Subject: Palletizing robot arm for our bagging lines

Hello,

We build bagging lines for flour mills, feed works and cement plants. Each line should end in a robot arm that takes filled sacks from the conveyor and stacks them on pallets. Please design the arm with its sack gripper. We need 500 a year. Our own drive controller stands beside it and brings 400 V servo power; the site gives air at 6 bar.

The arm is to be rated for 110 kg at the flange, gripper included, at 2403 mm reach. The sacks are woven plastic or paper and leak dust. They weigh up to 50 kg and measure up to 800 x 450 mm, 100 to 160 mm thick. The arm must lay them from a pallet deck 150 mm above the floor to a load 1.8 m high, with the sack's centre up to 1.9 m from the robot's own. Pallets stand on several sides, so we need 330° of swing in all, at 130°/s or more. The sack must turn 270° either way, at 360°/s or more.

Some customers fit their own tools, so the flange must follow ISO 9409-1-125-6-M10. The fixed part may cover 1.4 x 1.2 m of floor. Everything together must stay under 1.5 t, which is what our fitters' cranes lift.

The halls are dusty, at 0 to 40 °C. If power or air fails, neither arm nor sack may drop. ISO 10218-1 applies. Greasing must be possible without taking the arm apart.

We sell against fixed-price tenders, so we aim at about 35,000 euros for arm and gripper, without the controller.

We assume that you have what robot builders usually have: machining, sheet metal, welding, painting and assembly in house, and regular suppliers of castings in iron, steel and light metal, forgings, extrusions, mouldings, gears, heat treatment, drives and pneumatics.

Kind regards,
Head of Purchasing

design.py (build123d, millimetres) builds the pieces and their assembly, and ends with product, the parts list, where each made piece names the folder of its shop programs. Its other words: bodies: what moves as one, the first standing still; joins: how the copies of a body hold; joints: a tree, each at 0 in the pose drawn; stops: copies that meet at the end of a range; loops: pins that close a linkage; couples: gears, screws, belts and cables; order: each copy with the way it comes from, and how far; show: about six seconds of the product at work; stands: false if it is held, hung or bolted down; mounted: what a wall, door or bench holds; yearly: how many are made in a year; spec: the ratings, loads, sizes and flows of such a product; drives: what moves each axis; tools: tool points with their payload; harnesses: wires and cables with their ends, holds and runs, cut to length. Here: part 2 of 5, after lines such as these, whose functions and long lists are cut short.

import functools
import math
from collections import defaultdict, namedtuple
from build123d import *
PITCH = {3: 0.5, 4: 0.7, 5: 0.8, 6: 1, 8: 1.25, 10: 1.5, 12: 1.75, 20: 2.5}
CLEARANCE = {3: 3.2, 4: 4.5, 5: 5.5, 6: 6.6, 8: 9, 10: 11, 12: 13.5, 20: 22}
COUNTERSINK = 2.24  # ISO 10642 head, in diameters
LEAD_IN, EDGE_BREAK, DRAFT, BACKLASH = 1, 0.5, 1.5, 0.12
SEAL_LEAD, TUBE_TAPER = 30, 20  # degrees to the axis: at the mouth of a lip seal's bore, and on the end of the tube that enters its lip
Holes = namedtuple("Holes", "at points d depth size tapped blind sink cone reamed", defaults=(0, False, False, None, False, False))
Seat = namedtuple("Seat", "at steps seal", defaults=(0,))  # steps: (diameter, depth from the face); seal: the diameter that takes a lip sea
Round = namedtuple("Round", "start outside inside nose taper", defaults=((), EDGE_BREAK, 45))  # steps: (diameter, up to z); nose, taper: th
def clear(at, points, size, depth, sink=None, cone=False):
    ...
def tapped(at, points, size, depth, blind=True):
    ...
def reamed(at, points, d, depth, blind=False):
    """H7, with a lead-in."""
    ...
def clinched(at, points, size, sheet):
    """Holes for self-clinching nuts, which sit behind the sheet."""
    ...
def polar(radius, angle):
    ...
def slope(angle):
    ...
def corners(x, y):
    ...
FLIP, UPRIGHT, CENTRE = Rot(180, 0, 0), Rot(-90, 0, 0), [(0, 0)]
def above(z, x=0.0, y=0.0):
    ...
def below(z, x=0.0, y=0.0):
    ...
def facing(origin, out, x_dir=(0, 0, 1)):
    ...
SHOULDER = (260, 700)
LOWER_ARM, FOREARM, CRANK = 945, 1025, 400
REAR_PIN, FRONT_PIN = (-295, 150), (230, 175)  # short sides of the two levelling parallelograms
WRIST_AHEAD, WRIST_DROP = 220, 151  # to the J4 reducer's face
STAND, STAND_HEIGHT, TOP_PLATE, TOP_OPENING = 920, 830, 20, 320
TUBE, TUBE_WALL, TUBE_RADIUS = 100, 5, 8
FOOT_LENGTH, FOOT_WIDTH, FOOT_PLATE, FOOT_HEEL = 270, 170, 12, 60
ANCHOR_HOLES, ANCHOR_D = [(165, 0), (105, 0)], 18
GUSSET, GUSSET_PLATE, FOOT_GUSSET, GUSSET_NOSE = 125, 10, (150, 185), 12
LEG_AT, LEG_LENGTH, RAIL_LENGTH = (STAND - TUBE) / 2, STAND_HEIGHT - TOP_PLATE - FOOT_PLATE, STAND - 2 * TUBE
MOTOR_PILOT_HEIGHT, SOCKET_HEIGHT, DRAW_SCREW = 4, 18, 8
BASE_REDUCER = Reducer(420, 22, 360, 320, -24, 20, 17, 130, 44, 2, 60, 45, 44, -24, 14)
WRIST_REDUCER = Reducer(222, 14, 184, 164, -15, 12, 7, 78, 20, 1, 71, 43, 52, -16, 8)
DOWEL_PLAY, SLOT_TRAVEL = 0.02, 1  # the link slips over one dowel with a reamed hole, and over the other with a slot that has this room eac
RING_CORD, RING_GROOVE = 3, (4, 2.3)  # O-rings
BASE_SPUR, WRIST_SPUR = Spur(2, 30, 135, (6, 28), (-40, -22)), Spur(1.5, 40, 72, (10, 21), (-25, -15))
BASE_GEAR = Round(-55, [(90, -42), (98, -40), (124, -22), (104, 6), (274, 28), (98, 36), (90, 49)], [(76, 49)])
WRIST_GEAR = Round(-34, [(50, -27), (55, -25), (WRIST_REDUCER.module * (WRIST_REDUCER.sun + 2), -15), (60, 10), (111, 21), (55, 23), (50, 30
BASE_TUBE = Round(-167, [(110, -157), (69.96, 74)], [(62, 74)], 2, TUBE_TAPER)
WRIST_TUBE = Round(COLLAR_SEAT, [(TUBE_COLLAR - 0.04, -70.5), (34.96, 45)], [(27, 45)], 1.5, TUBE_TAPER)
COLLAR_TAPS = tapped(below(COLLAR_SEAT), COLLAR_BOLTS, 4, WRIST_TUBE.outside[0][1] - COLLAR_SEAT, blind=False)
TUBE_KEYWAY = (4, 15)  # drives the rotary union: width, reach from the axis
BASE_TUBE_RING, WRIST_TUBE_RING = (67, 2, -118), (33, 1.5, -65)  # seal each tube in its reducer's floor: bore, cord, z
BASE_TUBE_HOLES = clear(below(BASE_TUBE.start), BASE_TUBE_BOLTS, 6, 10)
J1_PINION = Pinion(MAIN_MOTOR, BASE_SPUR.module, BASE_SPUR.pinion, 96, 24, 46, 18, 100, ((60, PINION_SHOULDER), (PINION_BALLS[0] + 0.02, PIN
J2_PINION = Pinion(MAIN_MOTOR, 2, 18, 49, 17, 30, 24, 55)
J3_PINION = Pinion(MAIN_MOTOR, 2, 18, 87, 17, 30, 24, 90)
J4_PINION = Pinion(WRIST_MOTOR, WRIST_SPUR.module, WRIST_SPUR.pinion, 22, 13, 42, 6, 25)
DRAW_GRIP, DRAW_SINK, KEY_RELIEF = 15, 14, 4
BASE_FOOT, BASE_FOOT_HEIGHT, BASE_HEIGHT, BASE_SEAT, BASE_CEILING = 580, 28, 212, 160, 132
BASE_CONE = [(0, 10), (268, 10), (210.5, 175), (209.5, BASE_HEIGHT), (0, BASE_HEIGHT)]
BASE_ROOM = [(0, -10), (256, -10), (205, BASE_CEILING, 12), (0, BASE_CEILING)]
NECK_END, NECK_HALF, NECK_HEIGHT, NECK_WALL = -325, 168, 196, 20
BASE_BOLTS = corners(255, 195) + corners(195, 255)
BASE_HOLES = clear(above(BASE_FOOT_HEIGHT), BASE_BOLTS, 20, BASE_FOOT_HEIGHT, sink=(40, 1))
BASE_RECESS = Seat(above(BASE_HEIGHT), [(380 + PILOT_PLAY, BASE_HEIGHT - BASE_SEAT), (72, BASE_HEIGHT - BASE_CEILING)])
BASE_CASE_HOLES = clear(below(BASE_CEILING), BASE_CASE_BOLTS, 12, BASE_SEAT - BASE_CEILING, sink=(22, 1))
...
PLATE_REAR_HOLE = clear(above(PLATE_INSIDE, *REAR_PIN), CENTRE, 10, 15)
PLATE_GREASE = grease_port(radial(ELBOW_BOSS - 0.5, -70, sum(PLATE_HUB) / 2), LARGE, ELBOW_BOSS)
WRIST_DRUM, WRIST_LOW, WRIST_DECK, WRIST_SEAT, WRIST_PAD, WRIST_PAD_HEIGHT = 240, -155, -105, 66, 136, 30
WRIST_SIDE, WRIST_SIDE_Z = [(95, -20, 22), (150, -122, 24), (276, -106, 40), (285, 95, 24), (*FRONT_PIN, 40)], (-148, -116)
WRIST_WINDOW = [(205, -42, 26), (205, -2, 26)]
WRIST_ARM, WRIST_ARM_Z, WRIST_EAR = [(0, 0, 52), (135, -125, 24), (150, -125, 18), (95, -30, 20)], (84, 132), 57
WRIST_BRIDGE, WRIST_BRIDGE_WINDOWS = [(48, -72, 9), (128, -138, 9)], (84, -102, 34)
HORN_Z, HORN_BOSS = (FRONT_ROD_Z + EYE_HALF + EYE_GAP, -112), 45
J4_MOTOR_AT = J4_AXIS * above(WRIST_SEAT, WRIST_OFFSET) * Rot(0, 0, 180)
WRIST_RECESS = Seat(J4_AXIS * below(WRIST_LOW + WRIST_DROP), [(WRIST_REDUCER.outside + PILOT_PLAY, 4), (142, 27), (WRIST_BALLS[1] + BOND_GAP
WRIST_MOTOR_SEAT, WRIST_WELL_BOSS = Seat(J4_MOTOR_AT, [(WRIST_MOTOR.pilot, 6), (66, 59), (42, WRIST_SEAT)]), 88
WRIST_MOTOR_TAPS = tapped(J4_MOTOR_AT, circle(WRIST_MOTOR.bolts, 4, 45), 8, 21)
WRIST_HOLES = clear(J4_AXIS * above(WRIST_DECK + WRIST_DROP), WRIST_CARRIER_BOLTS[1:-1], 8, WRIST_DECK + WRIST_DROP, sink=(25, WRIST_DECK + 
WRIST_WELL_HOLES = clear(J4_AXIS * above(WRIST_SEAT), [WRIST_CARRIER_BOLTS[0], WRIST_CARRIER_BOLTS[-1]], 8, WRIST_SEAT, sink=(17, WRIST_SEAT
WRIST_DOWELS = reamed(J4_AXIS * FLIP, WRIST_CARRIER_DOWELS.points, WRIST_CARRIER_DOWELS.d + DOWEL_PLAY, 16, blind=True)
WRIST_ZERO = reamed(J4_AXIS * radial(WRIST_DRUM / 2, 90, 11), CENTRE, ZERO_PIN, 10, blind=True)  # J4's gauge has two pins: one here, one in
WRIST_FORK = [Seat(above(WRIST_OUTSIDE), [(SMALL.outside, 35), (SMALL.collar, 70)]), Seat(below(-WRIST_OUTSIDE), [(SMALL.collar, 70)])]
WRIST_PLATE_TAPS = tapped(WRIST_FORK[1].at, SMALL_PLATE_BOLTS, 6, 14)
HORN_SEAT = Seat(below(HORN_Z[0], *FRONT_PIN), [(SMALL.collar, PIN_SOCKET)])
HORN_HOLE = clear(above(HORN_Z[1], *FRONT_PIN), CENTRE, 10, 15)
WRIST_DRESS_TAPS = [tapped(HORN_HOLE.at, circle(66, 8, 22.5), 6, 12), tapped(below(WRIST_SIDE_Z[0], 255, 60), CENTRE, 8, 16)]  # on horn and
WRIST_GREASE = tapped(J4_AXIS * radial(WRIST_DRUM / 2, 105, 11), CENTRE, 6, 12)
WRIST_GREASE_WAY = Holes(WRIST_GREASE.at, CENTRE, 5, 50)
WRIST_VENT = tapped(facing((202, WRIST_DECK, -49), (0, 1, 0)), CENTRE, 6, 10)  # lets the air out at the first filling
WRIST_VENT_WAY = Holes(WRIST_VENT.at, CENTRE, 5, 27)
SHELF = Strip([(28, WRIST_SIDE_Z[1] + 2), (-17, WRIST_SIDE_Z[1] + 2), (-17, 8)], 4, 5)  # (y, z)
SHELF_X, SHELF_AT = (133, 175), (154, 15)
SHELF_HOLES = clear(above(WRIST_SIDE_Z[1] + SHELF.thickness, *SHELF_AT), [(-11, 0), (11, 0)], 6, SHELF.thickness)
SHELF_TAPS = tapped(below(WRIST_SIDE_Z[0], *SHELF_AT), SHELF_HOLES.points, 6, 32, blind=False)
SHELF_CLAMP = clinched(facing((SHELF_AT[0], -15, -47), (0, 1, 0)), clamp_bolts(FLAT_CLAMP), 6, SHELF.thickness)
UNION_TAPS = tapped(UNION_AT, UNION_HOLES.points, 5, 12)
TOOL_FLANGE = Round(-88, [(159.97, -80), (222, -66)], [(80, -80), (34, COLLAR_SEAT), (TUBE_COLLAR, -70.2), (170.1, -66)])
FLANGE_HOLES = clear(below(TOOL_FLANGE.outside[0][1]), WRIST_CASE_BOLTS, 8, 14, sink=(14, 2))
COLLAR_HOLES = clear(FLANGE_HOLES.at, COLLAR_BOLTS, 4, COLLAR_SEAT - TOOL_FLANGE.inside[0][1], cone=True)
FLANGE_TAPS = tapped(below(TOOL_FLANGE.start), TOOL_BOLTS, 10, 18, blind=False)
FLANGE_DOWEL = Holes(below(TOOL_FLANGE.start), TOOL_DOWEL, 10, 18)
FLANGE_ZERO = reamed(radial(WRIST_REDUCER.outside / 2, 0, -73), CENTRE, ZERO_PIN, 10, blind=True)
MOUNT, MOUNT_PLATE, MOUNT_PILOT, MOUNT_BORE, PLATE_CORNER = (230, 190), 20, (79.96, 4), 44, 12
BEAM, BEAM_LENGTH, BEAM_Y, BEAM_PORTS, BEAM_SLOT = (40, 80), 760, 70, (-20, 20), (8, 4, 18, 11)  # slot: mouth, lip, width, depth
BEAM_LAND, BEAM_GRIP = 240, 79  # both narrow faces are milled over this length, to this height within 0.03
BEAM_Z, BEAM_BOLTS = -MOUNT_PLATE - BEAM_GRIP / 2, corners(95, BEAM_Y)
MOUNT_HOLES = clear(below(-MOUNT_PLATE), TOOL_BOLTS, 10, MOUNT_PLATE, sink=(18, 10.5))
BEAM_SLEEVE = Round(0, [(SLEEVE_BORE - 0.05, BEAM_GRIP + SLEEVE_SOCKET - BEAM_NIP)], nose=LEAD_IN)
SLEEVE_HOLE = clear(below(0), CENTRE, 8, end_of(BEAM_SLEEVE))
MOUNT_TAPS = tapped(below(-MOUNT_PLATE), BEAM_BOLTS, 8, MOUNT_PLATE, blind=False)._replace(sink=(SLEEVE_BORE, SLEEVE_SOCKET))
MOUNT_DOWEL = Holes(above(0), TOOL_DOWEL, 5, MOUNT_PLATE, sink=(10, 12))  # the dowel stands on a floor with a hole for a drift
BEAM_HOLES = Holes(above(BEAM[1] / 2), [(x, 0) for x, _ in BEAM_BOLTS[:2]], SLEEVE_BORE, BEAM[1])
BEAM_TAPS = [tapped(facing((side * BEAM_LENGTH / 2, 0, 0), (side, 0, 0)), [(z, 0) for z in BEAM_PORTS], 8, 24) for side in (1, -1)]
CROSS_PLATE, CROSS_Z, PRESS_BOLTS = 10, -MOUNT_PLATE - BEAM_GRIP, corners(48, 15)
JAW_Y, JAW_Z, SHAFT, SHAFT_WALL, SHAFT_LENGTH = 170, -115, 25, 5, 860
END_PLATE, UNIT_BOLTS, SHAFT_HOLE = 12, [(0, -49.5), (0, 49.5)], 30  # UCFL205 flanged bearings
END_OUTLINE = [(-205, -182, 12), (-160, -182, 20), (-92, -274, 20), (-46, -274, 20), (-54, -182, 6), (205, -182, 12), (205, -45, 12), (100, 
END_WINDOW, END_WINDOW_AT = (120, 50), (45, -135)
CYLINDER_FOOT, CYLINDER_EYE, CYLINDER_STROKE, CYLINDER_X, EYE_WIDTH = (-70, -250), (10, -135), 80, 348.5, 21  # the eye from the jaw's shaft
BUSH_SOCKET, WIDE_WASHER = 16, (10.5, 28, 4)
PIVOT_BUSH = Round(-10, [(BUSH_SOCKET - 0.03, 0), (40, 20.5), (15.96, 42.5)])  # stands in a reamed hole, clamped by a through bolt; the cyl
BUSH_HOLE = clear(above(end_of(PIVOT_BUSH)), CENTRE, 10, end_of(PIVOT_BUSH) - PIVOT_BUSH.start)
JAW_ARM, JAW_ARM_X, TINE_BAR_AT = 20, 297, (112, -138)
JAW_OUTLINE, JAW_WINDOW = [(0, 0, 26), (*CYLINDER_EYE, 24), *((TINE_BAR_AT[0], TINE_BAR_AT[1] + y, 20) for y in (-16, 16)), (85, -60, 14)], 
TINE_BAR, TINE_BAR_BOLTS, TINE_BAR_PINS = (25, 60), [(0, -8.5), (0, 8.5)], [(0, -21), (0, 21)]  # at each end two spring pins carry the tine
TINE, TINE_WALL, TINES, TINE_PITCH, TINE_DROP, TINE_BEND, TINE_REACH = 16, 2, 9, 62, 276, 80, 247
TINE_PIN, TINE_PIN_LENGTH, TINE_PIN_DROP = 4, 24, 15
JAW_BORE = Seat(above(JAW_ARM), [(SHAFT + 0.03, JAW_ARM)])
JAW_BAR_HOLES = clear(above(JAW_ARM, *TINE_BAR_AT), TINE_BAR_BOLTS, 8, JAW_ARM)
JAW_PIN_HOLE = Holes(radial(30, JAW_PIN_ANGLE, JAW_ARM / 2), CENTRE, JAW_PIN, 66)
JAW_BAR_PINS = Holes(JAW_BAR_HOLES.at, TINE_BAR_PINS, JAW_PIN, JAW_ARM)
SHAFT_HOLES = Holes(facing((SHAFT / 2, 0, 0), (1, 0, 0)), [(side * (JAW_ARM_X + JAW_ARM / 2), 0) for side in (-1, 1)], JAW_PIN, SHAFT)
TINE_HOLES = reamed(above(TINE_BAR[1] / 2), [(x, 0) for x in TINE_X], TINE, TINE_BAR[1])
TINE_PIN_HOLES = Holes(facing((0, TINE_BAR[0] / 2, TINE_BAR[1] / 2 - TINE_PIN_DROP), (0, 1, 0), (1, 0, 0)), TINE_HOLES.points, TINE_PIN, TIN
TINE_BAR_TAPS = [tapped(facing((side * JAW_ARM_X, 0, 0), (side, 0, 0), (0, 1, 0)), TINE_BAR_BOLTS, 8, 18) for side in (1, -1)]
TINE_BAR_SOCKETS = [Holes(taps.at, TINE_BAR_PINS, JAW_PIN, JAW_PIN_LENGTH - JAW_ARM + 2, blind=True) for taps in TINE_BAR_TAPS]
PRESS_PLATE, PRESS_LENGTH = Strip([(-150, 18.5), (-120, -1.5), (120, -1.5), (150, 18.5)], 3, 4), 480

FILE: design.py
ISLAND_X, ISLAND = 290, (90, 190, 62)
BEAM_CHAMBER = (30, 14)
MOUNT_WAY = Seat(above(MOUNT_PILOT[1]), [(MOUNT_BORE, MOUNT_PILOT[1] + MOUNT_PLATE)])
CROSS_BEAM_HOLES = clear(below(0), BEAM_BOLTS, 8, CROSS_PLATE)
CROSS_PRESS_HOLES = clear(above(CROSS_PLATE), PRESS_BOLTS, 8, CROSS_PLATE)
TIE_AT, TIE_HOLE, TIE_SPAN = 85, 10, 24  # a cable tie holds the tool lines on the cross plate
PRESS_HOLES = clear(below(-PRESS_PLATE.thickness), PRESS_BOLTS, 8, PRESS_PLATE.thickness)
END_BEAM_HOLES = clear(above(END_PLATE), [(side * BEAM_Y, BEAM_Z + z) for side in (-1, 1) for z in BEAM_PORTS], 8, END_PLATE)
END_UNIT_TAPS = tapped(above(END_PLATE), [(side * JAW_Y + x, JAW_Z + y) for side in (-1, 1) for x, y in UNIT_BOLTS], 12, END_PLATE, blind=False)
END_FOOT_SEAT, JAW_EYE_SEAT = reamed(below(0, *CYLINDER_FOOT), CENTRE, BUSH_SOCKET, END_PLATE), reamed(above(JAW_ARM, *CYLINDER_EYE), CENTRE, BUSH_SOCKET, JAW_ARM)


# ---------------------------------------------------------------- Sketches and bodies that pieces share


def rounded_path(points):
    """A closed polygon whose corners (x, y) or (x, y, radius) become (start, middle or None, end)."""
    path = []
    for before, here, after in zip(points[-1:] + points[:-1], points, points[1:] + points[:1]):
        corner = Vector(*here[:2])
        if len(here) < 3:
            path.append((corner, None, corner))
            continue
        back, on = (Vector(*before[:2]) - corner).normalized(), (Vector(*after[:2]) - corner).normalized()
        half = math.acos(back.dot(on)) / 2
        run = here[2] / math.tan(half)
        path.append((corner + back * run, corner + (back + on).normalized() * (here[2] / math.sin(half) - here[2]), corner + on * run))
    return path


def belt_path(circles):
    """The same for a belt laid anticlockwise round circles; a negative radius is a hollow."""
    normals = []
    for (x0, y0, r0), (x1, y1, r1) in zip(circles, circles[1:] + circles[:1]):
        normals.append(math.degrees(math.atan2(y1 - y0, x1 - x0) - math.acos((r0 - r1) / math.hypot(x1 - x0, y1 - y0))))
    path = []
    for (x, y, radius), come, go in zip(circles, normals[-1:] + normals[:-1], normals):
        sweep = (go - come) % 360 - 360 * (radius < 0)
        path.append(tuple(Vector(x, y) + polar(radius, come + sweep * share) for share in (0, 0.5, 1)))
    return path


def face_of(path):
    edges = []
    for (start, middle, end), following in zip(path, path[1:] + path[:1]):
        if middle is not None:
            edges.append(Edge.make_three_point_arc(start, middle, end))
        edges.append(Edge.make_line(end, following[0]))
    face = Face(Wire(edges))
    return face if face.normal_at().Z > 0 else -face


def outline(points):
    return face_of(rounded_path(points))


def belt(circles):
    return face_of(belt_path(circles))


def spun(points):
    """A body of revolution about z from its half section (r, z)."""
    return Solid.revolve(Plane.XZ * outline(points), 360, Axis.Z)


def half_section(shape):
    """Outer and inner contour (r, z) of a turned piece, from its start to its end, with the edges broken."""
    contours = []
    for steps, way in ((shape.outside, 1), (shape.inside or [(0, end_of(shape))], -1)):
        contour, z0 = [], shape.start
        for k, (d, z1) in enumerate(steps):
            first, last = (d > 0 and (not 0 <= n < len(steps) or way * (d - steps[n][0]) > 0) for n in (k - 1, k + 1))
            contour += [(d / 2 - way * EDGE_BREAK, z0), (d / 2, z0 + EDGE_BREAK)] if first else [(d / 2, z0)]
            edge, angle = (shape.nose, shape.taper) if way > 0 and k == len(steps) - 1 else (EDGE_BREAK, 45)
            contour += [(d / 2, z1 - edge / slope(angle)), (d / 2 - way * edge, z1)] if last else [(d / 2, z1)]
            z0 = z1
        contours.append(contour)
    return contours


def section_of(shape):
    outer, inner = half_section(shape)
    return Plane.XZ * outline(outer + inner[::-1])


def bent(strip):
    """The section of a bent strip."""
    line, sides = [Vector(*point) for point in strip.line], {1: [], -1: []}
    ways = [(b - a).normalized() for a, b in zip(line, line[1:])]
    for point, come, go in zip(line, ways[:1] + ways, ways + ways[-1:]):
        turn, mitre = come.cross(go).Z, Vector(0, 0, 1).cross(come + go) / (1 + come.dot(go))
        for side, edge in sides.items():
            corner = tuple(point + mitre * (side * strip.thickness / 2))[:2]
            edge.append((*corner, strip.radius + strip.thickness * (turn * side < 0)) if abs(turn) > 1e-6 else corner)
    return outline(sides[-1] + sides[1][::-1])


def lean(height):
    return abs(height) * slope(DRAFT)


def barrel(radius, z0, z1, parting, x=0.0, y=0.0):
    """A cast boss, widest at the parting."""
    levels = [z0, *([parting] if z0 < parting < z1 else []), z1]
    return Pos(x, y) * spun([(0, z0), *((radius - lean(z - parting), z) for z in levels), (0, z1)])


def slab(circles, z0, z1, parting, edge=0.0):
    """A cast plate with draft from the parting and rounded edges."""
    with BuildPart() as plate:
        for z in {z0, z1} - {parting}:
            face = Pos(0, 0, parting) * belt(circles)
            extrude(face if z > parting else -face, abs(z - parting), taper=DRAFT)
        if edge:
            fillet([e for e in plate.edges() if any(abs(e.center().Z - z) < 0.01 for z in {z0, z1} - {parting})], edge)
    return plate.part


def prism(circles, z0, z1):
    return Solid.extrude(Pos(0, 0, z0) * belt(circles), (0, 0, z1 - z0))


def row_at(rows, x):
    """The row at x, on curves that pass through the given rows and never overshoot them."""
    rates = [[(v - u) / (b[0] - a[0]) for u, v in zip(a, b)] for a, b in zip(rows, rows[1:])]
    slopes = [rates[0], *([2 * p * q / (p + q) if p * q > 0 else 0 for p, q in zip(a, b)] for a, b in zip(rates, rates[1:])), rates[-1]]
    k = sum(row[0] <= x for row in rows[1:-1])
    step = rows[k + 1][0] - rows[k][0]
    t = (x - rows[k][0]) / step
    return [(1 + 2 * t) * (1 - t) ** 2 * a + t * (1 - t) ** 2 * step * p + t * t * (3 - 2 * t) * b + t * t * (t - 1) * step * q
            for a, b, p, q in zip(rows[k], rows[k + 1], slopes[k], slopes[k + 1])]


def lofted(link, wall=0.0, span=None, pitch=45):
    """A link's body, lofted through rounded box sections with draft; with a wall, the room inside it."""
    first, last = span or (link.rows[0][0], link.rows[-1][0])
    count, wires = max(round((last - first) / pitch), 6), []
    for k in range(count + 1):
        x, y0, y1, z0, z1 = row_at(link.rows, first + (last - first) * k / count)
        y0, y1, z0, z1, edge = y0 + wall, y1 - wall, z0 + wall, z1 - wall, link.edge - wall
        low, high = lean(z0 - link.parting), lean(z1 - link.parting)
        path = rounded_path([(y0, link.parting), (y0 + low, z0, edge), (y1 - low, z0, edge), (y1, link.parting), (y1 - high, z1, edge), (y0 + high, z1, edge)])
        edges = []
        for (start, middle, end), following in zip(path, path[1:] + path[:1]):
            if middle is not None:
                edges.append(Edge.make_bezier(start, middle * 2.4 - (start + end) * 0.7, end))
            edges.append(Edge.make_line(end, following[0]))
        wires.append(Plane.YZ.offset(x) * Wire(edges))
    return Solid.make_loft(wires)


def pad_under(holes, margin, depth=PAD_DEPTH):
    """The flat cast pad under a row of holes."""
    reach = max(x for x, _ in holes.points) + margin
    return holes.at * Solid.extrude(outline([(x, y, 8) for x, y in corners(reach, max(margin, 20))]), (0, 0, -depth))


def stop_lugs(angles, side, parting):
    """The front and the rear lug of a hub; their faces look toward each other."""
    outlines = LUG_OUTLINE, [(x, -y, r) for x, y, r in LUG_OUTLINE[::-1]]
    return [Rot(0, 0, angle) * slab(circles, side * (STOP_Z - LUG_HALF), side * (STOP_Z + LUG_HALF), parting, 3) for angle, circles in zip(angles, outlines)]


def oval(at, length, width, depth):
    """The plug that leaves a cored oval opening; it is long in y."""
    return at * prism([(0, (width - length) / 2, width / 2), (0, (length - width) / 2, width / 2)], -depth, depth)


def drilled(*patterns):
    """What the drills take out for hole patterns."""
    tools = []
    for holes in patterns:
        radius, mouth = holes.d / 2, []
        if holes.sink:
            mouth = [(holes.sink[0] / 2, 0), (holes.sink[0] / 2, -holes.sink[1]), (radius, -holes.sink[1])]
        if holes.cone:
            mouth = [(COUNTERSINK * holes.size / 2, 0), (radius, radius - COUNTERSINK * holes.size / 2)]
        if holes.reamed:
            mouth = [(radius + LEAD_IN, 0), (radius, -LEAD_IN)]
        foot = [(0, -holes.depth - 0.3 * holes.d * holes.blind)]
        if holes.tapped and holes.blind:
            core, end = tap_drill(holes.size) / 2, -holes.depth - 3 * PITCH[holes.size]
            foot = [(core, -holes.depth), (core, end), (0, end)]
        tool = spun([(0, 0), *(mouth or [(radius, 0)]), (radius, -holes.depth), *foot])
        tools += [holes.at * Pos(x, y) * tool for x, y in holes.points]
    return tools


def tap_drill(size):
    return math.ceil(round((size - PITCH[size]) * 10, 3)) / 10


def drilled_through(taps, depth):
    return Holes(taps.at, taps.points, tap_drill(taps.size), depth)


def dowel_hole(dowels):
    return dowels._replace(points=dowels.points[:1])


def slot_ends(dowels):
    """The second dowel's slot points at the first: the circles (x, y, radius) at its ends."""
    first, second = (Vector(*point) for point in dowels.points)
    along = (second - first).normalized() * SLOT_TRAVEL
    return [(centre.X, centre.Y, dowels.d / 2) for centre in (second - along, second + along)]


def dowel_seats(dowels):
    """What is cut for a pair of dowels: the hole, the slot and the slot's lead-in."""
    ends = slot_ends(dowels)
    lead_in = Solid.extrude_taper(-belt([(x, y, radius + LEAD_IN) for x, y, radius in ends]), (0, 0, -LEAD_IN), 45)
    return [*drilled(dowel_hole(dowels)), dowels.at * prism(ends, -dowels.depth, 0).fuse(lead_in)]


def led_in(seat):
    """The diameters that have a lead-in: those whose ledge a chamfer mill reaches."""
    return [d for (d, _), (before, _) in zip(seat.steps, [(math.inf, 0), *seat.steps]) if before - d >= 16]


def bored(*seats):
    """What is bored out for seats."""
    tools = []
    for seat in seats:
        contour, z = [(0, 0)], 0
        for diameter, depth in seat.steps:
            lead = LEAD_IN * slope(SEAL_LEAD) if diameter == seat.seal else LEAD_IN * (diameter in led_in(seat))
            contour += [(diameter / 2 + lead, z), (diameter / 2, z - LEAD_IN)] if lead else [(diameter / 2, z)]
            contour.append((diameter / 2, -depth))
            z = -depth
        tools.append(seat.at * spun([*contour, (0, z)]))
    return tools


def ring(bore, outside, z0, z1):
    return spun([(bore / 2, z0), (outside / 2, z0), (outside / 2, z1), (bore / 2, z1)])


def ring_groove(bore, at):
    """The groove of an O-ring in a face."""
    return at * ring(bore + RING_CORD - RING_GROOVE[0], bore + RING_CORD + RING_GROOVE[0], -RING_GROOVE[1], 0)


def gear_outline(module, teeth):
    """Involute teeth, 20 degrees; a tooth stands on +x."""
    pitch = module * teeth / 2
    base, root, tip = pitch * math.cos(math.radians(20)), pitch - 1.25 * module, pitch + module

    def half_tooth(radius):
        rolled = [math.tan(a) - a for a in (math.acos(base / pitch), math.acos(min(base / radius, 1)))]
        return math.degrees((math.pi * module / 2 - BACKLASH) / (2 * pitch) + rolled[0] - rolled[1])

    flank, edges = [max(base, root), (max(base, root) + pitch) / 2, pitch, (pitch + tip) / 2, tip], []
    for k in range(teeth):
        middle, following = 360 * k / teeth, 360 * (k + 1) / teeth
        rise, fall = ([polar(r, middle + side * half_tooth(r)) for r in flank] for side in (-1, 1))
        edges += [Edge.make_spline(rise), Edge.make_three_point_arc(rise[-1], polar(tip, middle), fall[-1]), Edge.make_spline(fall[::-1])]
        gap = [polar(root, middle + half_tooth(root)), polar(root, following - half_tooth(root))]
        if root < base:
            gap = [fall[0], *gap, polar(base, following - half_tooth(base))]
        edges += [Edge.make_line(a, b) for a, b in zip(gap, gap[1:])]
    return Face(Wire(edges))


ON_FLOOR, HANGING = (Align.CENTER, Align.CENTER, Align.MIN), (Align.CENTER, Align.CENTER, Align.MAX)

# ---------------------------------------------------------------- Stand


def box_tube(length):
    with BuildPart() as tube:
        with BuildSketch():
            RectangleRounded(TUBE, TUBE, TUBE_RADIUS)
            RectangleRounded(TUBE - 2 * TUBE_WALL, TUBE - 2 * TUBE_WALL, TUBE_RADIUS - TUBE_WALL, mode=Mode.SUBTRACT)
        extrude(amount=length)
    return tube.part


def make_stand_leg():
    return box_tube(LEG_LENGTH)


def make_stand_rail():
    return box_tube(RAIL_LENGTH)


TOP_TAPS = tapped(above(TOP_PLATE), BASE_BOLTS, 20, TOP_PLATE, blind=False)
TOP_DOWELS = reamed(above(TOP_PLATE), [(x, -y) for x, y in BASE_DOWELS.points], STAND_DOWEL - DOWEL_PRESS, TOP_PLATE)


def make_stand_top():
    with BuildPart() as top:
        with BuildSketch():
            RectangleRounded(STAND, STAND, TUBE_RADIUS)
            Circle(TOP_OPENING / 2, mode=Mode.SUBTRACT)
        extrude(amount=TOP_PLATE)
        add(drilled(TOP_TAPS, TOP_DOWELS), mode=Mode.SUBTRACT)
    return top.part


def make_stand_foot():
    with BuildPart() as foot:
        with BuildSketch():
            with Locations((FOOT_LENGTH / 2 - FOOT_HEEL, 0)):
                RectangleRounded(FOOT_LENGTH, FOOT_WIDTH, TUBE_RADIUS)
            with Locations(*ANCHOR_HOLES, (0, 0)):  # the last one vents the leg
                Circle(ANCHOR_D / 2, mode=Mode.SUBTRACT)
        extrude(amount=FOOT_PLATE)
    return foot.part


def gusset_outline(length, height):
    return [(0, 0), (length, 0), (length, GUSSET_NOSE), (GUSSET_NOSE, height), (0, height)]


def make_top_gusset():
    with BuildPart() as gusset:
        extrude(outline(gusset_outline(GUSSET, GUSSET)), GUSSET_PLATE)
    return gusset.part


def make_foot_gusset():
    with BuildPart() as gusset:
        extrude(outline(gusset_outline(*FOOT_GUSSET)), GUSSET_PLATE)
    return gusset.part


# ---------------------------------------------------------------- Base and connector box
# A casting's function takes the stock that is left on its machined faces.


def base_hollows():
    room, end = NECK_HALF - NECK_WALL - 16, NECK_END - 40
    return [spun(BASE_ROOM), *(slab([(front, room, 16), (back, room, 16), (back, -room, 16), (front, -room, 16)], -10, height, -10, 8)
                               for front, back, height in ((-120, NECK_END, BASE_CEILING - 12), (-250, end, NECK_HEIGHT - NECK_WALL)))]


def base_body(stock=0.0):
    foot, half, end = BASE_FOOT / 2 - 30, NECK_HALF - 16, NECK_END - 40
    with BuildPart() as base:
        add(slab([(x, y, 30) for x, y in corners(foot, foot)], -10, BASE_FOOT_HEIGHT, -10, 4))
        add(spun(BASE_CONE))
        add(slab([(-60, half, 16), (end, half, 16), (end, -half, 16), (-60, -half, 16)], -10, NECK_HEIGHT, -10, 10))
        add(slab(STOP_BOSS, -10, STOP_BOSS_TOP, -10, 4))
        for angle in (45, 90, 270, 315):  # ribs on the cone
            with BuildSketch(Plane.XY.offset(20).rotated((0, 0, angle))):
                with Locations((245, 0)):
                    RectangleRounded(80, 36, 10)
            with BuildSketch(Plane.XY.offset(182).rotated((0, 0, angle))):
                with Locations((200, 0)):
                    RectangleRounded(40, 24, 10)
            loft()
        split(bisect_by=Plane.XY.offset(-stock))
        split(bisect_by=Plane((NECK_END - stock, 0, NECK_HEIGHT / 2), z_dir=(1, 0, -lean(0.7) * bool(stock))))
    return base.part


def make_base():
    with BuildPart() as base:
        add(base_body())
        add(base_hollows(), mode=Mode.SUBTRACT)
        add(bored(BASE_RECESS), mode=Mode.SUBTRACT)
        add(drilled(BASE_HOLES, BASE_CASE_HOLES, BASE_TUBE_SEAT, BASE_TUBE_TAPS, NECK_TAPS, BASE_DRAIN_WAY, BASE_ZERO, STOP_BOSS_TAPS), mode=Mode.SUBTRACT)
        add(dowel_seats(BASE_DOWELS), mode=Mode.SUBTRACT)
    return base.part


def make_back_plate():
    with BuildPart() as plate:
        with BuildSketch():
            with Locations(BOX_MIDDLE):
                RectangleRounded(*BACK_PLATE, 4)
            with Locations(ENTRY_AT * above(-BACK_SHEET)):
                RectangleRounded(*ENTRY_CUT, 8, mode=Mode.SUBTRACT)
        extrude(amount=BACK_SHEET)
        add(drilled(BACK_HOLES, BACK_EARTH, BACK_NUTS, ENTRY_NUTS, EARTH_BAR_NUTS), mode=Mode.SUBTRACT)
    return plate.part


def make_box_gasket():
    with BuildPart() as gasket:
        with BuildSketch():
            RectangleRounded(*BACK_PLATE, 4)
            RectangleRounded(*(side - 2 * GASKET_WIDTH for side in BACK_PLATE), 4, mode=Mode.SUBTRACT)
        extrude(amount=GASKET)
    return gasket.part

def make_connector_box():
    with BuildPart() as box:
        extrude(Plane.XZ.offset(BOX_RELIEF - BOX_HIGH) * bent(BOX_ACROSS), BOX_HIGH - BOX_LOW - 2 * BOX_RELIEF)
        extrude(Plane.YZ * bent(BOX_UPWARD), BOX_WIDTH / 2 - BOX_RELIEF, both=True)
        with BuildSketch(Plane.XY.offset(BOX_RIM)):  # behind the corner reliefs the flanges widen and close the corners
            with Locations((0, BOX_LOW + BOX_SHEET / 2), (0, BOX_HIGH - BOX_SHEET / 2)):
                Rectangle(BOX_WIDTH - 2 * (BOX_SHEET + BOX_GAP), BOX_SHEET)
            with Locations(*[(side * (BOX_WIDTH - BOX_SHEET) / 2, (BOX_LOW + BOX_HIGH) / 2) for side in (-1, 1)]):
                Rectangle(BOX_SHEET, BOX_HIGH - BOX_LOW - 2 * BOX_SHEET)
        extrude(amount=BOX_DEPTH - BOX_RIM - BOX_RELIEF - BOX_SHEET)
        with BuildSketch(Plane.XY.offset(BOX_DEPTH)):
            for socket in (POWER, SIGNAL):
                with Locations(socket.at):
                    RectangleRounded(*socket.cut, 2)
            with Locations(BATTERY_AT):
                RectangleRounded(*BATTERY_CUT, 2)
            with Locations(AIR_AT):
                Circle(AIR_CUT / 2)
            with Locations(TOOL_SOCKET_AT, BREATHER_AT):
                Circle(TOOL_SOCKET_CUT / 2)
            with Locations(*BOARD_POSTS):
                Circle(STANDOFF[0] / 2)
        extrude(amount=-BOX_SHEET, mode=Mode.SUBTRACT)
        add(drilled(SOCKET_NUTS, BATTERY_NUTS, *EARTH_NUTS, BOX_HOLES), mode=Mode.SUBTRACT)
    return box.part


def make_junction_board():
    with BuildPart() as board:
        with BuildSketch():
            Rectangle(*BOARD)
            with Locations(*BOARD_BOLTS):
                Circle(CLEARANCE[3] / 2, mode=Mode.SUBTRACT)
        extrude(amount=BOARD_THICKNESS)
    return board.part


# ---------------------------------------------------------------- Turret


def saddle_blend(side, cheek):
    """The fillet round one end of the saddle, as far as the cheek's inner face is flat."""
    inside = above(side * CHEEK_INSIDE)
    with BuildPart() as blend:
        with BuildSketch(Plane(inside)):
            with Locations(SHOULDER):
                Circle(2 * CHEEK_RING)
        extrude(amount=side * CHEEK_EDGE)
        extrude(inside * outline(SADDLE), 2 * SADDLE_BLEND, dir=(0, 0, -side))
        fillet(blend.faces().filter_by(Plane.XY).sort_by(Axis.Z)[1].inner_wires()[0].edges(), SADDLE_BLEND)
        add(prism([(x, y, r - CHEEK_EDGE - 1) for x, y, r in cheek], -CHEEK_OUTSIDE, CHEEK_OUTSIDE), mode=Mode.INTERSECT)
    return blend.part


def turret_casting(stock=0.0):
    with BuildPart() as turret:
        add(UPRIGHT * spun([(0, DISC_LOW - stock), (DISC / 2, DISC_LOW - stock), (DISC / 2, DISC_HIGH, 6), (0, DISC_HIGH)]))
        add(prism(DECK, -CHEEK_INSIDE - 10, CHEEK_INSIDE + 10))
        trough = UPRIGHT * spun([(TROUGH[0], TROUGH_FLOOR, 2), (TROUGH[1], TROUGH_FLOOR, 8), (TROUGH[1], 400), (TROUGH[0], 400)])
        add(trough & Solid.make_box(DISC, 500, 2 * CHEEK_INSIDE - 4, Plane((-DISC / 2, 0, 2 - CHEEK_INSIDE))), mode=Mode.SUBTRACT)
        add(prism(FRONT_WALL, -CHEEK_INSIDE - 10, CHEEK_INSIDE + 10))
        extrude(outline(SADDLE), CHEEK_INSIDE + 10, both=True)
        for side, cheek in ((-1, LEFT_CHEEK), (1, RIGHT_CHEEK)):
            crown = side * (CHEEK_INSIDE + 12)
            add(slab(cheek, side * CHEEK_INSIDE, side * (CHEEK_OUTSIDE - 3), crown, CHEEK_EDGE))
            add(barrel(CHEEK_RING - 15, *sorted((crown, side * (CHEEK_OUTSIDE + stock))), crown, *SHOULDER))
            add(slab(SIDE_LUG, side * (CHEEK_INSIDE + 4), side * SIDE_LUG_END, side * (CHEEK_INSIDE + 4), 5))
            add(saddle_blend(side, cheek))
        add(slab(LEFT_POCKET, -CHEEK_WEB, -CHEEK_OUTSIDE, -CHEEK_OUTSIDE, 6), mode=Mode.SUBTRACT)
        extrude(Plane.ZY.offset(-LUG_RAMP_X[1]) * belt(LUG_RAMP), LUG_RAMP_X[1] - LUG_RAMP_X[0], dir=(-1, 0, 0))
        add(barrel(TOWER_BOSS, TOWER_FACE - stock, -CHEEK_WEB, -CHEEK_WEB, *TOWER))
        add(barrel(CHEEK_WINDOW[2], -CHEEK_WEB - 1, 1 - CHEEK_INSIDE, -CHEEK_WEB - 1, *CHEEK_WINDOW[:2]), mode=Mode.SUBTRACT)
        with BuildSketch(Plane.ZY.offset(60)):  # haunch at the foot of the tall cheek
            Polygon((-CHEEK_INSIDE - 10, TROUGH_FLOOR - 2), (-170, TROUGH_FLOOR - 2), (-CHEEK_INSIDE - 10, 600), align=None)
        extrude(amount=28, dir=(-1, 0, 0))
        with Locations(J1_MOTOR_AT * above(stock)):
            Cylinder(SEAT_NECK / 2, SEAT_HEIGHT - 30 + stock, align=HANGING)
        with BuildSketch(Plane(J1_MOTOR_AT * above(stock))):
            RectangleRounded(SEAT_FLANGE, SEAT_FLANGE, 20)
        extrude(amount=-TURRET_MOTOR_TAPS.depth - stock)
        with Locations(J1_MOTOR_AT):
            Cylinder(PINION_WELL / 2, 2.5 * SEAT_HEIGHT, mode=Mode.SUBTRACT)
    return turret.part


def make_turret():
    with BuildPart() as turret:
        add(turret_casting())
        add(bored(TURRET_RECESS, TURRET_MOTOR_SEAT, PINION_SEAT, TOWER_SEAT, *CHEEK_SEATS), mode=Mode.SUBTRACT)
        add(drilled(TURRET_HOLES, LUG_HOLES, TURRET_MOTOR_TAPS, TOWER_HOLE, *TURRET_BUFFERS, TURRET_GREASE, TURRET_VENT, POST_TAPS, *CHEEK_TAPS), mode=Mode.SUBTRACT)
        add(drilled(TURRET_NECK_HOLES, DRIVER_HOLES, DOG_TAPS, SEAT_CLIP, J1_CLIP, CHEEK_CLIP, *TURRET_ZEROS), mode=Mode.SUBTRACT)
        add(dowel_seats(TURRET_DOWELS), mode=Mode.SUBTRACT)
        add(drilled(TURRET_VENT_WAY, *(drilled_through(taps, CHEEK_OUTSIDE - CHEEK_INSIDE) for taps in CHEEK_TAPS)), mode=Mode.SUBTRACT)
    return turret.part


def turned(shape, *patterns):
    with BuildPart() as piece:
        revolve(section_of(shape), Axis.Z)
        if patterns:
            add(drilled(*patterns), mode=Mode.SUBTRACT)
    return piece.part


def adapter(motor_face, *patterns):
    return turned(adapter_shape(motor_face), ADAPTER_HOLES, JACK_TAPS, adapter_carrier_holes(motor_face), adapter_motor_taps(motor_face), *patterns)


def make_j2_adapter():
    return adapter(J2_MOTOR_FACE, J2_CLIP)


def make_j3_adapter():
    return adapter(J3_MOTOR_FACE, J3_CLIP, *GUARD_SEAT_TAPS)


def make_guard_seat():
    with BuildPart() as block:
        Box(*GUARD_SEAT, align=ON_FLOOR)
        add(drilled(GUARD_HOLES, GUARD_TAP), mode=Mode.SUBTRACT)
    return block.part


def tube_groove(bore, cord, z):
    """The groove of an O-ring round a tube: diameter, from, to."""
    return bore, z - 0.7 * cord, z + 0.7 * cord


def cable_tube(shape, seal, *patterns):
    bottom, z0, z1 = tube_groove(*seal)
    with BuildPart() as tube:
        add(turned(shape, *patterns))
        add(ring(bottom, bottom + 6, z0, z1), mode=Mode.SUBTRACT)
    return tube.part


def make_base_tube():
    return cable_tube(BASE_TUBE, BASE_TUBE_RING, BASE_TUBE_HOLES)


def make_cable_post():
    with BuildPart() as post:
        extrude(Pos(0, 0, POST_FOOT[0]) * bent(POST), POST_FOOT[1] - POST_FOOT[0])
        for z, way in zip(POST_HEAD, (Align.MAX, Align.MIN)):
            with Locations((0, POST_WAIST, z)):
                Box(200, 200, 100, align=(Align.MIN, Align.MIN, way), mode=Mode.SUBTRACT)
        add(drilled(POST_HOLES, POST_TRUNK, POST_CLAMP), mode=Mode.SUBTRACT)
    return post.part


# ---------------------------------------------------------------- Gears


def toothed(shape, *wheels):
    """A turned blank with the teeth (module, teeth, z0, z1) cut."""
    with BuildPart() as gear:
        revolve(section_of(shape), Axis.Z)
        for module, teeth, z0, z1 in wheels:
            rim = module * (teeth - 3)
            add(ring(rim, module * (teeth + 3), z0, z1), mode=Mode.SUBTRACT)
            with BuildSketch(Plane.XY.offset(z0)):
                add(gear_outline(module, teeth))
                Circle(rim / 2, mode=Mode.SUBTRACT)
            extrude(amount=z1 - z0)
    return gear.part


def centre_wheels(spur, reducer):
    return (spur.module, spur.wheel, *spur.wheel_z), (reducer.module, reducer.sun, *spur.sun_z)


def make_j1_centre_gear():
    return toothed(BASE_GEAR, *centre_wheels(BASE_SPUR, BASE_REDUCER))


def make_j4_centre_gear():
    return toothed(WRIST_GEAR, *centre_wheels(WRIST_SPUR, WRIST_REDUCER))


def pinion_shape(pinion):
    motor = pinion.motor
    return Round(-pinion.length, [(pinion.module * (pinion.teeth + 2), pinion.face - pinion.length), (pinion.neck, pinion.face - pinion.length + pinion.run_out), *pinion.journal, (motor.sleeve, motor.grip)],
                 [(0, 0), (motor.shaft, motor.grip)])


def draw_hole(pinion):
    return clear(below(-pinion.length), CENTRE, DRAW_SCREW, pinion.length, sink=(DRAW_SINK, pinion.length + DRAW_GRIP - pinion.screw))


def key_relief(motor):
    return motor.shaft + 2 * motor.key_depth + 2


def pinion_wheel(pinion):
    return pinion.module, pinion.teeth, -pinion.length, pinion.face - pinion.length


def input_gear(pinion):
    motor = pinion.motor
    with BuildPart() as gear:
        add(toothed(pinion_shape(pinion), pinion_wheel(pinion)))
        Box(motor.shaft / 2 + motor.key_depth, motor.key, motor.grip, align=(Align.MIN, Align.CENTER, Align.MIN), mode=Mode.SUBTRACT)
        Cylinder(key_relief(motor) / 2, KEY_RELIEF, align=ON_FLOOR, mode=Mode.SUBTRACT)
        add(drilled(draw_hole(pinion)), mode=Mode.SUBTRACT)
    return gear.part


def make_j1_input_gear():
    return input_gear(J1_PINION)


def make_j2_input_gear():
    return input_gear(J2_PINION)


def make_j3_input_gear():
    return input_gear(J3_PINION)


def make_j4_input_gear():
    return input_gear(J4_PINION)


# ---------------------------------------------------------------- Links


def arm_windows():
    return [oval(facing((x, row_at(ARM.rows, x)[column], z), (0, 1, 0)), *ARM_WINDOW, 30) for column, places in ((1, ARM_FRONT_WINDOWS), (2, ARM_REAR_WINDOWS)) for x, z in places]


def arm_hollows():
    """What the lower arm's core forms."""
    neck = oval(facing((ARM_ROOM[1] + 10, -25, 0), (1, 0, 0), (0, 1, 0)), 160, 100, 30)
    return [lofted(ARM, ARM_WALL, ARM_ROOM) - barrel(ARM_HUB + 2, -50, HUB_FACE, ARM.parting), prism(ARM_FORK, -ELBOW_INSIDE, ELBOW_INSIDE), neck, *arm_windows()]


def arm_pads():
    return [*(pad_under(holes, 11, 20) for holes in ARM_CLAMPS), *(pad_under(holes, 22) for holes in ARM_BUFFERS)]


def arm_body(stock=0.0):
    with BuildPart() as arm:
        add(lofted(ARM))
        add(barrel(ARM_HUB, ARM_HUB_BACK, HUB_FACE + stock, ARM.parting))
        add(stop_lugs(ARM_LUGS, 1, ARM.parting))
        add(barrel(ARM_EAR, -ELBOW_OUTSIDE - stock, ELBOW_OUTSIDE + stock, ARM.parting, LOWER_ARM))
    return arm.part


def make_lower_arm():
    with BuildPart() as arm:
        add(arm_body())
        add(arm_hollows(), mode=Mode.SUBTRACT)
        add(arm_pads())
        add(bored(ARM_POCKET, *ARM_ELBOW), mode=Mode.SUBTRACT)
        add(drilled(ARM_CASE_TAPS, ARM_GREASE, ARM_PLATE_TAPS, ARM_ZERO, *ARM_CLAMPS, *ARM_BUFFERS, *ARM_DRESS_TAPS), mode=Mode.SUBTRACT)
    return arm.part


def crank_casting(stock=0.0):
    with BuildPart() as crank:
        add(barrel(CRANK_HUB, -HUB_FACE - stock, CRANK_HUB_BACK, CRANK_WEB.parting))
        fillet(crank.edges().sort_by(Axis.Z)[-1], 5)
        add(lofted(CRANK_WEB))
        add(lofted(CRANK_RIB))
        add(stop_lugs(CRANK_LUGS, -1, CRANK_WEB.parting))
        add(barrel(FORK_EAR, FORK_LEFT[0] - stock, FORK_LEFT[1], CRANK_WEB.parting, CRANK))
        add(slab(CRANK_EAR, FORK_RIGHT[0], FORK_RIGHT[1] + stock, FORK_RIGHT[0]))
    return crank.part


def make_crank():
    with BuildPart() as crank:
        add(crank_casting())
        add(bored(CRANK_POCKET, *CRANK_FORK), mode=Mode.SUBTRACT)
        add(drilled(CRANK_CASE_TAPS, CRANK_GREASE, CRANK_PLATE_TAPS, CRANK_ZERO), mode=Mode.SUBTRACT)
    return crank.part


def rod_casting(link, eye, stock=0.0):
    with BuildPart() as casting:
        add(lofted(link))
        add([barrel(eye, -EYE_HALF - stock, EYE_HALF + stock, link.parting, x) for x in (0, link.rows[-1][0])])
    return casting.part


def rod(link, eye):
    seats = [seat for pair in rod_eyes(link) for seat in pair]
    with BuildPart() as piece:
        add(rod_casting(link, eye))
        add(bored(*seats), mode=Mode.SUBTRACT)
        add(drilled(*cap_taps(seats, SMALL), *rod_grease(link, eye)), mode=Mode.SUBTRACT)
        add(drilled(*(drilled_through(taps, 2 * EYE_HALF) for taps in cap_taps(seats[::2], SMALL))), mode=Mode.SUBTRACT)
    return piece.part


def make_drive_rod():
    return rod(DRIVE_ROD, DRIVE_EYE)


def make_rear_rod():
    return rod(REAR_ROD, LEVEL_EYE)


def make_front_rod():
    return rod(FRONT_ROD, LEVEL_EYE)


def forearm_hollows():
    """What the forearm's cores form."""
    entry = facing((0, -10, 0), (0, 1, 0)) * prism(FORE_ENTRY, -45, 35)
    floor, top = (Vector(*point) for point in TIP_MOUTH)
    mouth = Solid.extrude(Pos(floor) * UPRIGHT * belt([(0, 0, TIP_GAP), (240, 0, TIP_GAP)]), top - floor)
    return [lofted(FORE_CORE, FORE_WALL, FORE_ROOM, FORE_ROOM_PITCH), entry, prism(TAIL_GAP, FORK_LEFT[1], FORK_RIGHT[0]), mouth,
            *(prism(slot, -120, 120) for slot in FORE_SLOTS), *(oval(facing((*at, 0), (0, 1, 0)), *FORE_TOP_WINDOW, 28) for at in FORE_TOP_WINDOWS)]


def forearm_inserts():
    """Bearing tubes and the clamps' pads, inside the hollow."""
    boss, tube, wall, step = ELBOW_BOSS - 6, ELBOW_TUBE, ELBOW_HUB - 10, ELBOW_HUB - 30
    return [spun([(0, -wall), (boss, -wall), (boss, -step), (tube, 10 - step), (tube, step - 10), (boss, step), (boss, wall), (0, wall)]),
            Pos(FOREARM, 0, -TIP_GAP - 5) * Solid.make_cylinder(TIP_TUBE, 2 * TIP_GAP + 10), *(pad_under(holes, 16, FORE_CLAMP_PAD) for holes in FORE_CLAMPS)]


def forearm_body(stock=0.0):
    with BuildPart() as forearm:
        add(lofted(FORE))
        add(barrel(FORK_EAR + 1, FORK_LEFT[0] - stock, FORK_RIGHT[1] + stock, FORE.parting, -CRANK))
        add(barrel(ELBOW_BOSS, -ELBOW_HUB - stock, ELBOW_HUB + stock, FORE.parting))
        add(barrel(TIP_BOSS, -TIP_HUB - stock, TIP_HUB + stock, FORE.parting, FOREARM))
        add(FORE_DRESS_TAPS.at * slab([(x, y, 13) for x, y in FORE_DRESS_TAPS.points], -12, 0, -12, 2))
    return forearm.part


def make_forearm():
    with BuildPart() as forearm:
        add(forearm_body())
        add(forearm_hollows(), mode=Mode.SUBTRACT)
        add(forearm_inserts())
        add(bored(*FORE_TAIL, *FORE_ELBOW, *FORE_TIP), mode=Mode.SUBTRACT)
        add(drilled(FORE_PLATE_TAPS, *FORE_CLAMPS, ELBOW_GREASE[0], TIP_GREASE[0], *cap_taps(FORE_ELBOW, LARGE), *cap_taps(FORE_TIP, SMALL)), mode=Mode.SUBTRACT)
        add(drilled(ELBOW_GREASE[1], TIP_GREASE[1], FORE_DRESS_TAPS, FORE_SIDE_TAP), mode=Mode.SUBTRACT)
    return forearm.part


def plate_casting(stock=0.0):
    with BuildPart() as plate:
        add(slab(PLATE_FRAME, *PLATE_Z, PLATE_PARTING, 5))
        for side in (-1, 1):
            web, beyond = PLATE_PARTING + side * PLATE_WEB / 2, PLATE_PARTING + side * 20
            add(slab(PLATE_POCKET, web, beyond, beyond, 4), mode=Mode.SUBTRACT)
            add(slab(PLATE_WINDOW, PLATE_PARTING, beyond, beyond), mode=Mode.SUBTRACT)
        add(barrel(ELBOW_BOSS, PLATE_HUB[0] - stock, PLATE_HUB[1] + stock, PLATE_PARTING))
        add(barrel(PLATE_BOSS, PLATE_INSIDE - PIN_SOCKET - stock, PLATE_INSIDE + stock, PLATE_PARTING, *FRONT_PIN))
        add(barrel(PLATE_BOSS, TOWER_FACE - stock, PLATE_INSIDE + stock, PLATE_PARTING, *REAR_PIN))
    return plate.part


def make_elbow_plate():
    with BuildPart() as plate:
        add(plate_casting())
        add(bored(*PLATE_BORE, *PLATE_FRONT, PLATE_REAR), mode=Mode.SUBTRACT)
        add(drilled(PLATE_FRONT_TAPS, PLATE_REAR_HOLE, PLATE_GREASE[0], *cap_taps(PLATE_BORE, LARGE)), mode=Mode.SUBTRACT)
        add(drilled(PLATE_GREASE[1]), mode=Mode.SUBTRACT)
    return plate.part

def wrist_casting(stock=0.0):
    with BuildPart() as wrist:
        add(Pos(WRIST_AHEAD, 0) * UPRIGHT * spun([(0, WRIST_LOW - stock), (WRIST_DRUM / 2, WRIST_LOW - stock), (WRIST_DRUM / 2, WRIST_DECK, 6), (0, WRIST_DECK)]))
        with BuildSketch(Plane(J4_MOTOR_AT * above(stock))):
            RectangleRounded(WRIST_PAD - 4, WRIST_PAD, 16)
        extrude(amount=-WRIST_PAD_HEIGHT - stock)
        with Locations(J4_MOTOR_AT):
            Cylinder(WRIST_WELL_BOSS / 2, WRIST_SEAT, align=HANGING)
        add(prism(WRIST_BRIDGE, -WRIST_ARM_Z[0] - 10, WRIST_ARM_Z[0] + 10))
        x, y, z = WRIST_BRIDGE_WINDOWS
        for side in (-1, 1):
            add(oval(facing((x, y, side * z), polar(1, 50)), 60, 40, 12), mode=Mode.SUBTRACT)
            add(slab(WRIST_ARM, side * WRIST_ARM_Z[0], side * WRIST_ARM_Z[1], side * (WRIST_ARM_Z[0] + 12), 8))
            add(barrel(WRIST_EAR, *sorted((side * WRIST_INSIDE, side * (WRIST_OUTSIDE + stock))), side * WRIST_INSIDE))
        add(slab(WRIST_SIDE, *WRIST_SIDE_Z, WRIST_SIDE_Z[1] - 9, 6))
        add(slab(WRIST_WINDOW, WRIST_SIDE_Z[0] - 1, WRIST_SIDE_Z[1] + 1, WRIST_SIDE_Z[0] - 1), mode=Mode.SUBTRACT)
        add(barrel(HORN_BOSS, HORN_Z[0] - stock, HORN_Z[1], HORN_Z[1], *FRONT_PIN))
        with Locations(WRIST_HOLES.at), Locations(*WRIST_HOLES.points):  # room for the screw driver
            Cylinder(WRIST_HOLES.sink[0] / 2 + 2, 90, align=ON_FLOOR, mode=Mode.SUBTRACT)
    return wrist.part


def make_wrist_housing():
    with BuildPart() as wrist:
        add(wrist_casting())
        add(bored(WRIST_RECESS, WRIST_MOTOR_SEAT, HORN_SEAT, *WRIST_FORK), mode=Mode.SUBTRACT)
        add(drilled(WRIST_HOLES, WRIST_MOTOR_TAPS, WRIST_PLATE_TAPS, HORN_HOLE, SHELF_TAPS, WRIST_GREASE, WRIST_VENT, *cap_taps(WRIST_FORK[:1], SMALL)), mode=Mode.SUBTRACT)
        add(drilled(WRIST_GREASE_WAY, WRIST_VENT_WAY, WRIST_WELL_HOLES, WRIST_ZERO, UNION_TAPS, *WRIST_DRESS_TAPS), mode=Mode.SUBTRACT)
        add(dowel_seats(WRIST_DOWELS), mode=Mode.SUBTRACT)
    return wrist.part


def make_wrist_tube():
    width, reach = TUBE_KEYWAY
    with BuildPart() as tube:
        add(cable_tube(WRIST_TUBE, WRIST_TUBE_RING, COLLAR_TAPS))
        Box(reach, width, -2 * WRIST_TUBE.start, align=(Align.MIN, Align.CENTER, Align.CENTER), mode=Mode.SUBTRACT)
    return tube.part


def make_tool_flange():
    return turned(TOOL_FLANGE, FLANGE_HOLES, COLLAR_HOLES, FLANGE_TAPS, FLANGE_DOWEL, FLANGE_ZERO)


# ---------------------------------------------------------------- Pivot pieces


def make_level_pin():
    return turned(LEVEL_PIN, *pin_taps(LEVEL_PIN, SMALL))


def make_rod_pin():
    return turned(ROD_PIN, *pin_taps(ROD_PIN, SMALL))


def make_wrist_pin():
    return turned(WRIST_PIN, *pin_taps(WRIST_PIN, SMALL))


def make_elbow_shaft():
    return turned(ELBOW_SHAFT, *pin_taps(ELBOW_SHAFT, LARGE))


def make_small_sleeve():
    return turned(SMALL_SLEEVE)


def make_large_sleeve():
    return turned(LARGE_SLEEVE)


def make_eye_spacer():
    return turned(EYE_SPACER)


def make_tip_spacer():
    return turned(TIP_SPACER)


def make_plate_spacer():
    return turned(PLATE_SPACER)


def make_elbow_spacer():
    return turned(ELBOW_SPACER)


def make_small_seal_cap():
    return turned(SMALL_SEAL_CAP, cap_holes(SMALL_SEAL_CAP, SMALL))


def make_small_cap():
    return turned(SMALL_CAP, cap_holes(SMALL_CAP, SMALL))


def make_small_retainer():
    return turned(SMALL_RETAINER, centre_hole(SMALL_RETAINER, SMALL))


def make_small_end_plate():
    return turned(SMALL_END_PLATE, centre_hole(SMALL_END_PLATE, SMALL), SMALL_PLATE_HOLES)


def make_large_seal_cap():
    return turned(LARGE_SEAL_CAP, cap_holes(LARGE_SEAL_CAP, LARGE))


def make_large_cap():
    return turned(LARGE_CAP, cap_holes(LARGE_CAP, LARGE))


def make_large_retainer():
    return turned(LARGE_RETAINER, centre_hole(LARGE_RETAINER, LARGE))


def make_large_end_plate():
    return turned(LARGE_END_PLATE, centre_hole(LARGE_END_PLATE, LARGE), LARGE_PLATE_HOLES)


# ---------------------------------------------------------------- Cable holders


def make_cable_shelf():
    with BuildPart() as shelf:
        extrude(Plane.YZ.offset(SHELF_X[0]) * bent(SHELF), SHELF_X[1] - SHELF_X[0])
        add(drilled(SHELF_HOLES, SHELF_CLAMP), mode=Mode.SUBTRACT)
    return shelf.part


def strap_holes(clamp):
    return clear(above(STRAP_SHEET), clamp_bolts(clamp), 6, STRAP_SHEET)


STRAP_NUTS = clinched(below(0), clamp_bolts(FLAT_CLAMP), 6, STRAP_SHEET)  # straps inside the forearm carry their nuts


def strap(clamp, holes):
    with BuildPart() as piece:
        extrude(Plane.XZ * bent(strap_line(clamp)), STRAP_LENGTH / 2, both=True)
        add(drilled(holes), mode=Mode.SUBTRACT)
    return piece.part


def pad_path(clamp):
    """A rubber pad's outline: each cable's hole is slit open to the underside."""
    half, path = clamp.width / 2, []
    for x, diameter in clamp.holes:
        neck = clamp.height / 2 - math.sqrt(diameter ** 2 - PAD_SLIT ** 2) / 2
        left, right = Vector(x - PAD_SLIT / 2, 0), Vector(x + PAD_SLIT / 2, 0)
        path += [(left, None, left), (left + Vector(0, neck), Vector(x, (clamp.height + diameter) / 2), right + Vector(0, neck)), (right, None, right)]
    return rounded_path([(half, 0), (half, clamp.height + PAD_SQUEEZE, 3), (-half, clamp.height + PAD_SQUEEZE, 3), (-half, 0)]) + path


def pad(clamp):
    with BuildPart() as piece:
        extrude(face_of(pad_path(clamp)), CLAMP_LENGTH)
    return piece.part


def make_flat_strap():
    return strap(FLAT_CLAMP, strap_holes(FLAT_CLAMP))


def make_inner_strap():
    return strap(FLAT_CLAMP, STRAP_NUTS)


def make_trunk_strap():
    return strap(TRUNK_CLAMP, strap_holes(TRUNK_CLAMP))


def make_flat_pad():
    return pad(FLAT_CLAMP)


def make_trunk_pad():
    return pad(TRUNK_CLAMP)


def make_window_grommet():
    """Slit from each hole to the rim; the window's draft squeezes it shut."""
    with BuildPart() as grommet:
        with BuildSketch():
            Circle(CHEEK_WINDOW[2])
            for lane, x in GROMMET_HOLES.items():
                with Locations((x, 0)):
                    Circle(ONE_MOTOR[lane] / 2 - 0.15, mode=Mode.SUBTRACT)
                    Rectangle(CHEEK_WINDOW[2], PAD_SLIT, align=(Align.MIN if x > 0 else Align.MAX, Align.CENTER), mode=Mode.SUBTRACT)
        extrude(amount=CLAMP_LENGTH)
    return grommet.part


# ---------------------------------------------------------------- Gripper


def make_gripper_mount():
    with BuildPart() as mount:
        with BuildSketch():
            RectangleRounded(*MOUNT, PLATE_CORNER)
        extrude(amount=-MOUNT_PLATE)
        Cylinder(MOUNT_PILOT[0] / 2, MOUNT_PILOT[1], align=ON_FLOOR)
        chamfer(mount.edges().sort_by(Axis.Z)[-1], LEAD_IN)
        add(bored(MOUNT_WAY), mode=Mode.SUBTRACT)
        add(drilled(MOUNT_HOLES, MOUNT_TAPS, MOUNT_DOWEL), mode=Mode.SUBTRACT)
    return mount.part


def beam_outline():
    """40 x 80 profile with six slots of 8."""
    mouth, lip, width, depth = BEAM_SLOT
    slot = [(-mouth / 2, 0), (-mouth / 2, lip), (-width / 2, lip), (-width / 2, lip + 3), (-mouth / 2 - 1, depth)]
    slot += [(-along, inward) for along, inward in slot[::-1]]
    points = []
    for k in range(4):
        length, distance, on, inward = BEAM[k % 2], BEAM[1 - k % 2] / 2, polar(1, 90 * k), polar(1, 90 * k + 90)
        side = [(2 - length / 2, 0), *((at + u, v) for at in (BEAM_PORTS if k % 2 else (0,)) for u, v in slot), (length / 2 - 2, 0)]
        points += [tuple(round(c, 3) for c in on * u + inward * (v - distance))[:2] for u, v in side]
    return points


def make_gripper_beam():
    with BuildPart() as beam:
        with BuildSketch(Plane.YZ):
            add(outline(beam_outline()))
            Rectangle(*BEAM_CHAMBER, mode=Mode.SUBTRACT)
        extrude(amount=BEAM_LENGTH / 2, both=True)
        with Locations(above(BEAM_GRIP / 2), below(-BEAM_GRIP / 2)):
            Box(BEAM_LAND, *BEAM, align=ON_FLOOR, mode=Mode.SUBTRACT)
        add(drilled(BEAM_HOLES, *BEAM_TAPS), mode=Mode.SUBTRACT)
    return beam.part


def make_beam_sleeve():
    return turned(BEAM_SLEEVE, SLEEVE_HOLE)


def make_cross_plate():
    with BuildPart() as plate:
        with BuildSketch():
            RectangleRounded(*MOUNT, PLATE_CORNER)
            with Locations((TIE_AT, -TIE_SPAN / 2), (TIE_AT, TIE_SPAN / 2)):
                Circle(TIE_HOLE / 2, mode=Mode.SUBTRACT)
        extrude(amount=CROSS_PLATE)
        add(drilled(CROSS_BEAM_HOLES, CROSS_PRESS_HOLES), mode=Mode.SUBTRACT)
    return plate.part


def make_gripper_end():
    with BuildPart() as plate:
        with BuildSketch():
            add(outline(END_OUTLINE))
            with Locations(END_WINDOW_AT):
                RectangleRounded(*END_WINDOW, PLATE_CORNER, mode=Mode.SUBTRACT)
            with Locations((JAW_Y, JAW_Z), (-JAW_Y, JAW_Z)):
                Circle(SHAFT_HOLE / 2, mode=Mode.SUBTRACT)
        extrude(amount=END_PLATE)
        add(drilled(END_BEAM_HOLES, END_UNIT_TAPS, END_FOOT_SEAT), mode=Mode.SUBTRACT)
    return plate.part


def make_jaw_shaft():
    with BuildPart() as shaft:
        Cylinder(SHAFT / 2, SHAFT_LENGTH)
        Cylinder(SHAFT / 2 - SHAFT_WALL, SHAFT_LENGTH, mode=Mode.SUBTRACT)
        add(drilled(SHAFT_HOLES), mode=Mode.SUBTRACT)
    return shaft.part


def make_jaw_arm():
    with BuildPart() as arm:
        extrude(belt(JAW_OUTLINE), JAW_ARM)
        add(bored(JAW_BORE), mode=Mode.SUBTRACT)
        with Locations(JAW_WINDOW[:2]):
            Cylinder(JAW_WINDOW[2], JAW_ARM, align=ON_FLOOR, mode=Mode.SUBTRACT)
        add(drilled(JAW_BAR_HOLES, JAW_BAR_PINS, JAW_EYE_SEAT, JAW_PIN_HOLE), mode=Mode.SUBTRACT)
    return arm.part


def make_tine_bar():
    with BuildPart() as bar:
        Box(2 * JAW_ARM_X, *TINE_BAR)
        add(drilled(TINE_HOLES, TINE_PIN_HOLES, *TINE_BAR_TAPS, *TINE_BAR_SOCKETS), mode=Mode.SUBTRACT)
    return bar.part


def make_tine():
    with BuildPart() as tine:
        with BuildLine(Plane.YZ):
            FilletPolyline((0, 0), (0, -TINE_DROP), (-TINE_REACH, -TINE_DROP), radius=TINE_BEND)
        with BuildSketch():
            Circle(TINE / 2 - 0.025)  # drawn to h9
            Circle(TINE / 2 - TINE_WALL, mode=Mode.SUBTRACT)
        sweep()
        with Locations(facing((0, 0, -TINE_PIN_DROP), (0, 1, 0))):
            Cylinder(TINE_PIN / 2, 2 * TINE, mode=Mode.SUBTRACT)
    return tine.part


def make_pivot_bush():
    return turned(PIVOT_BUSH, BUSH_HOLE)
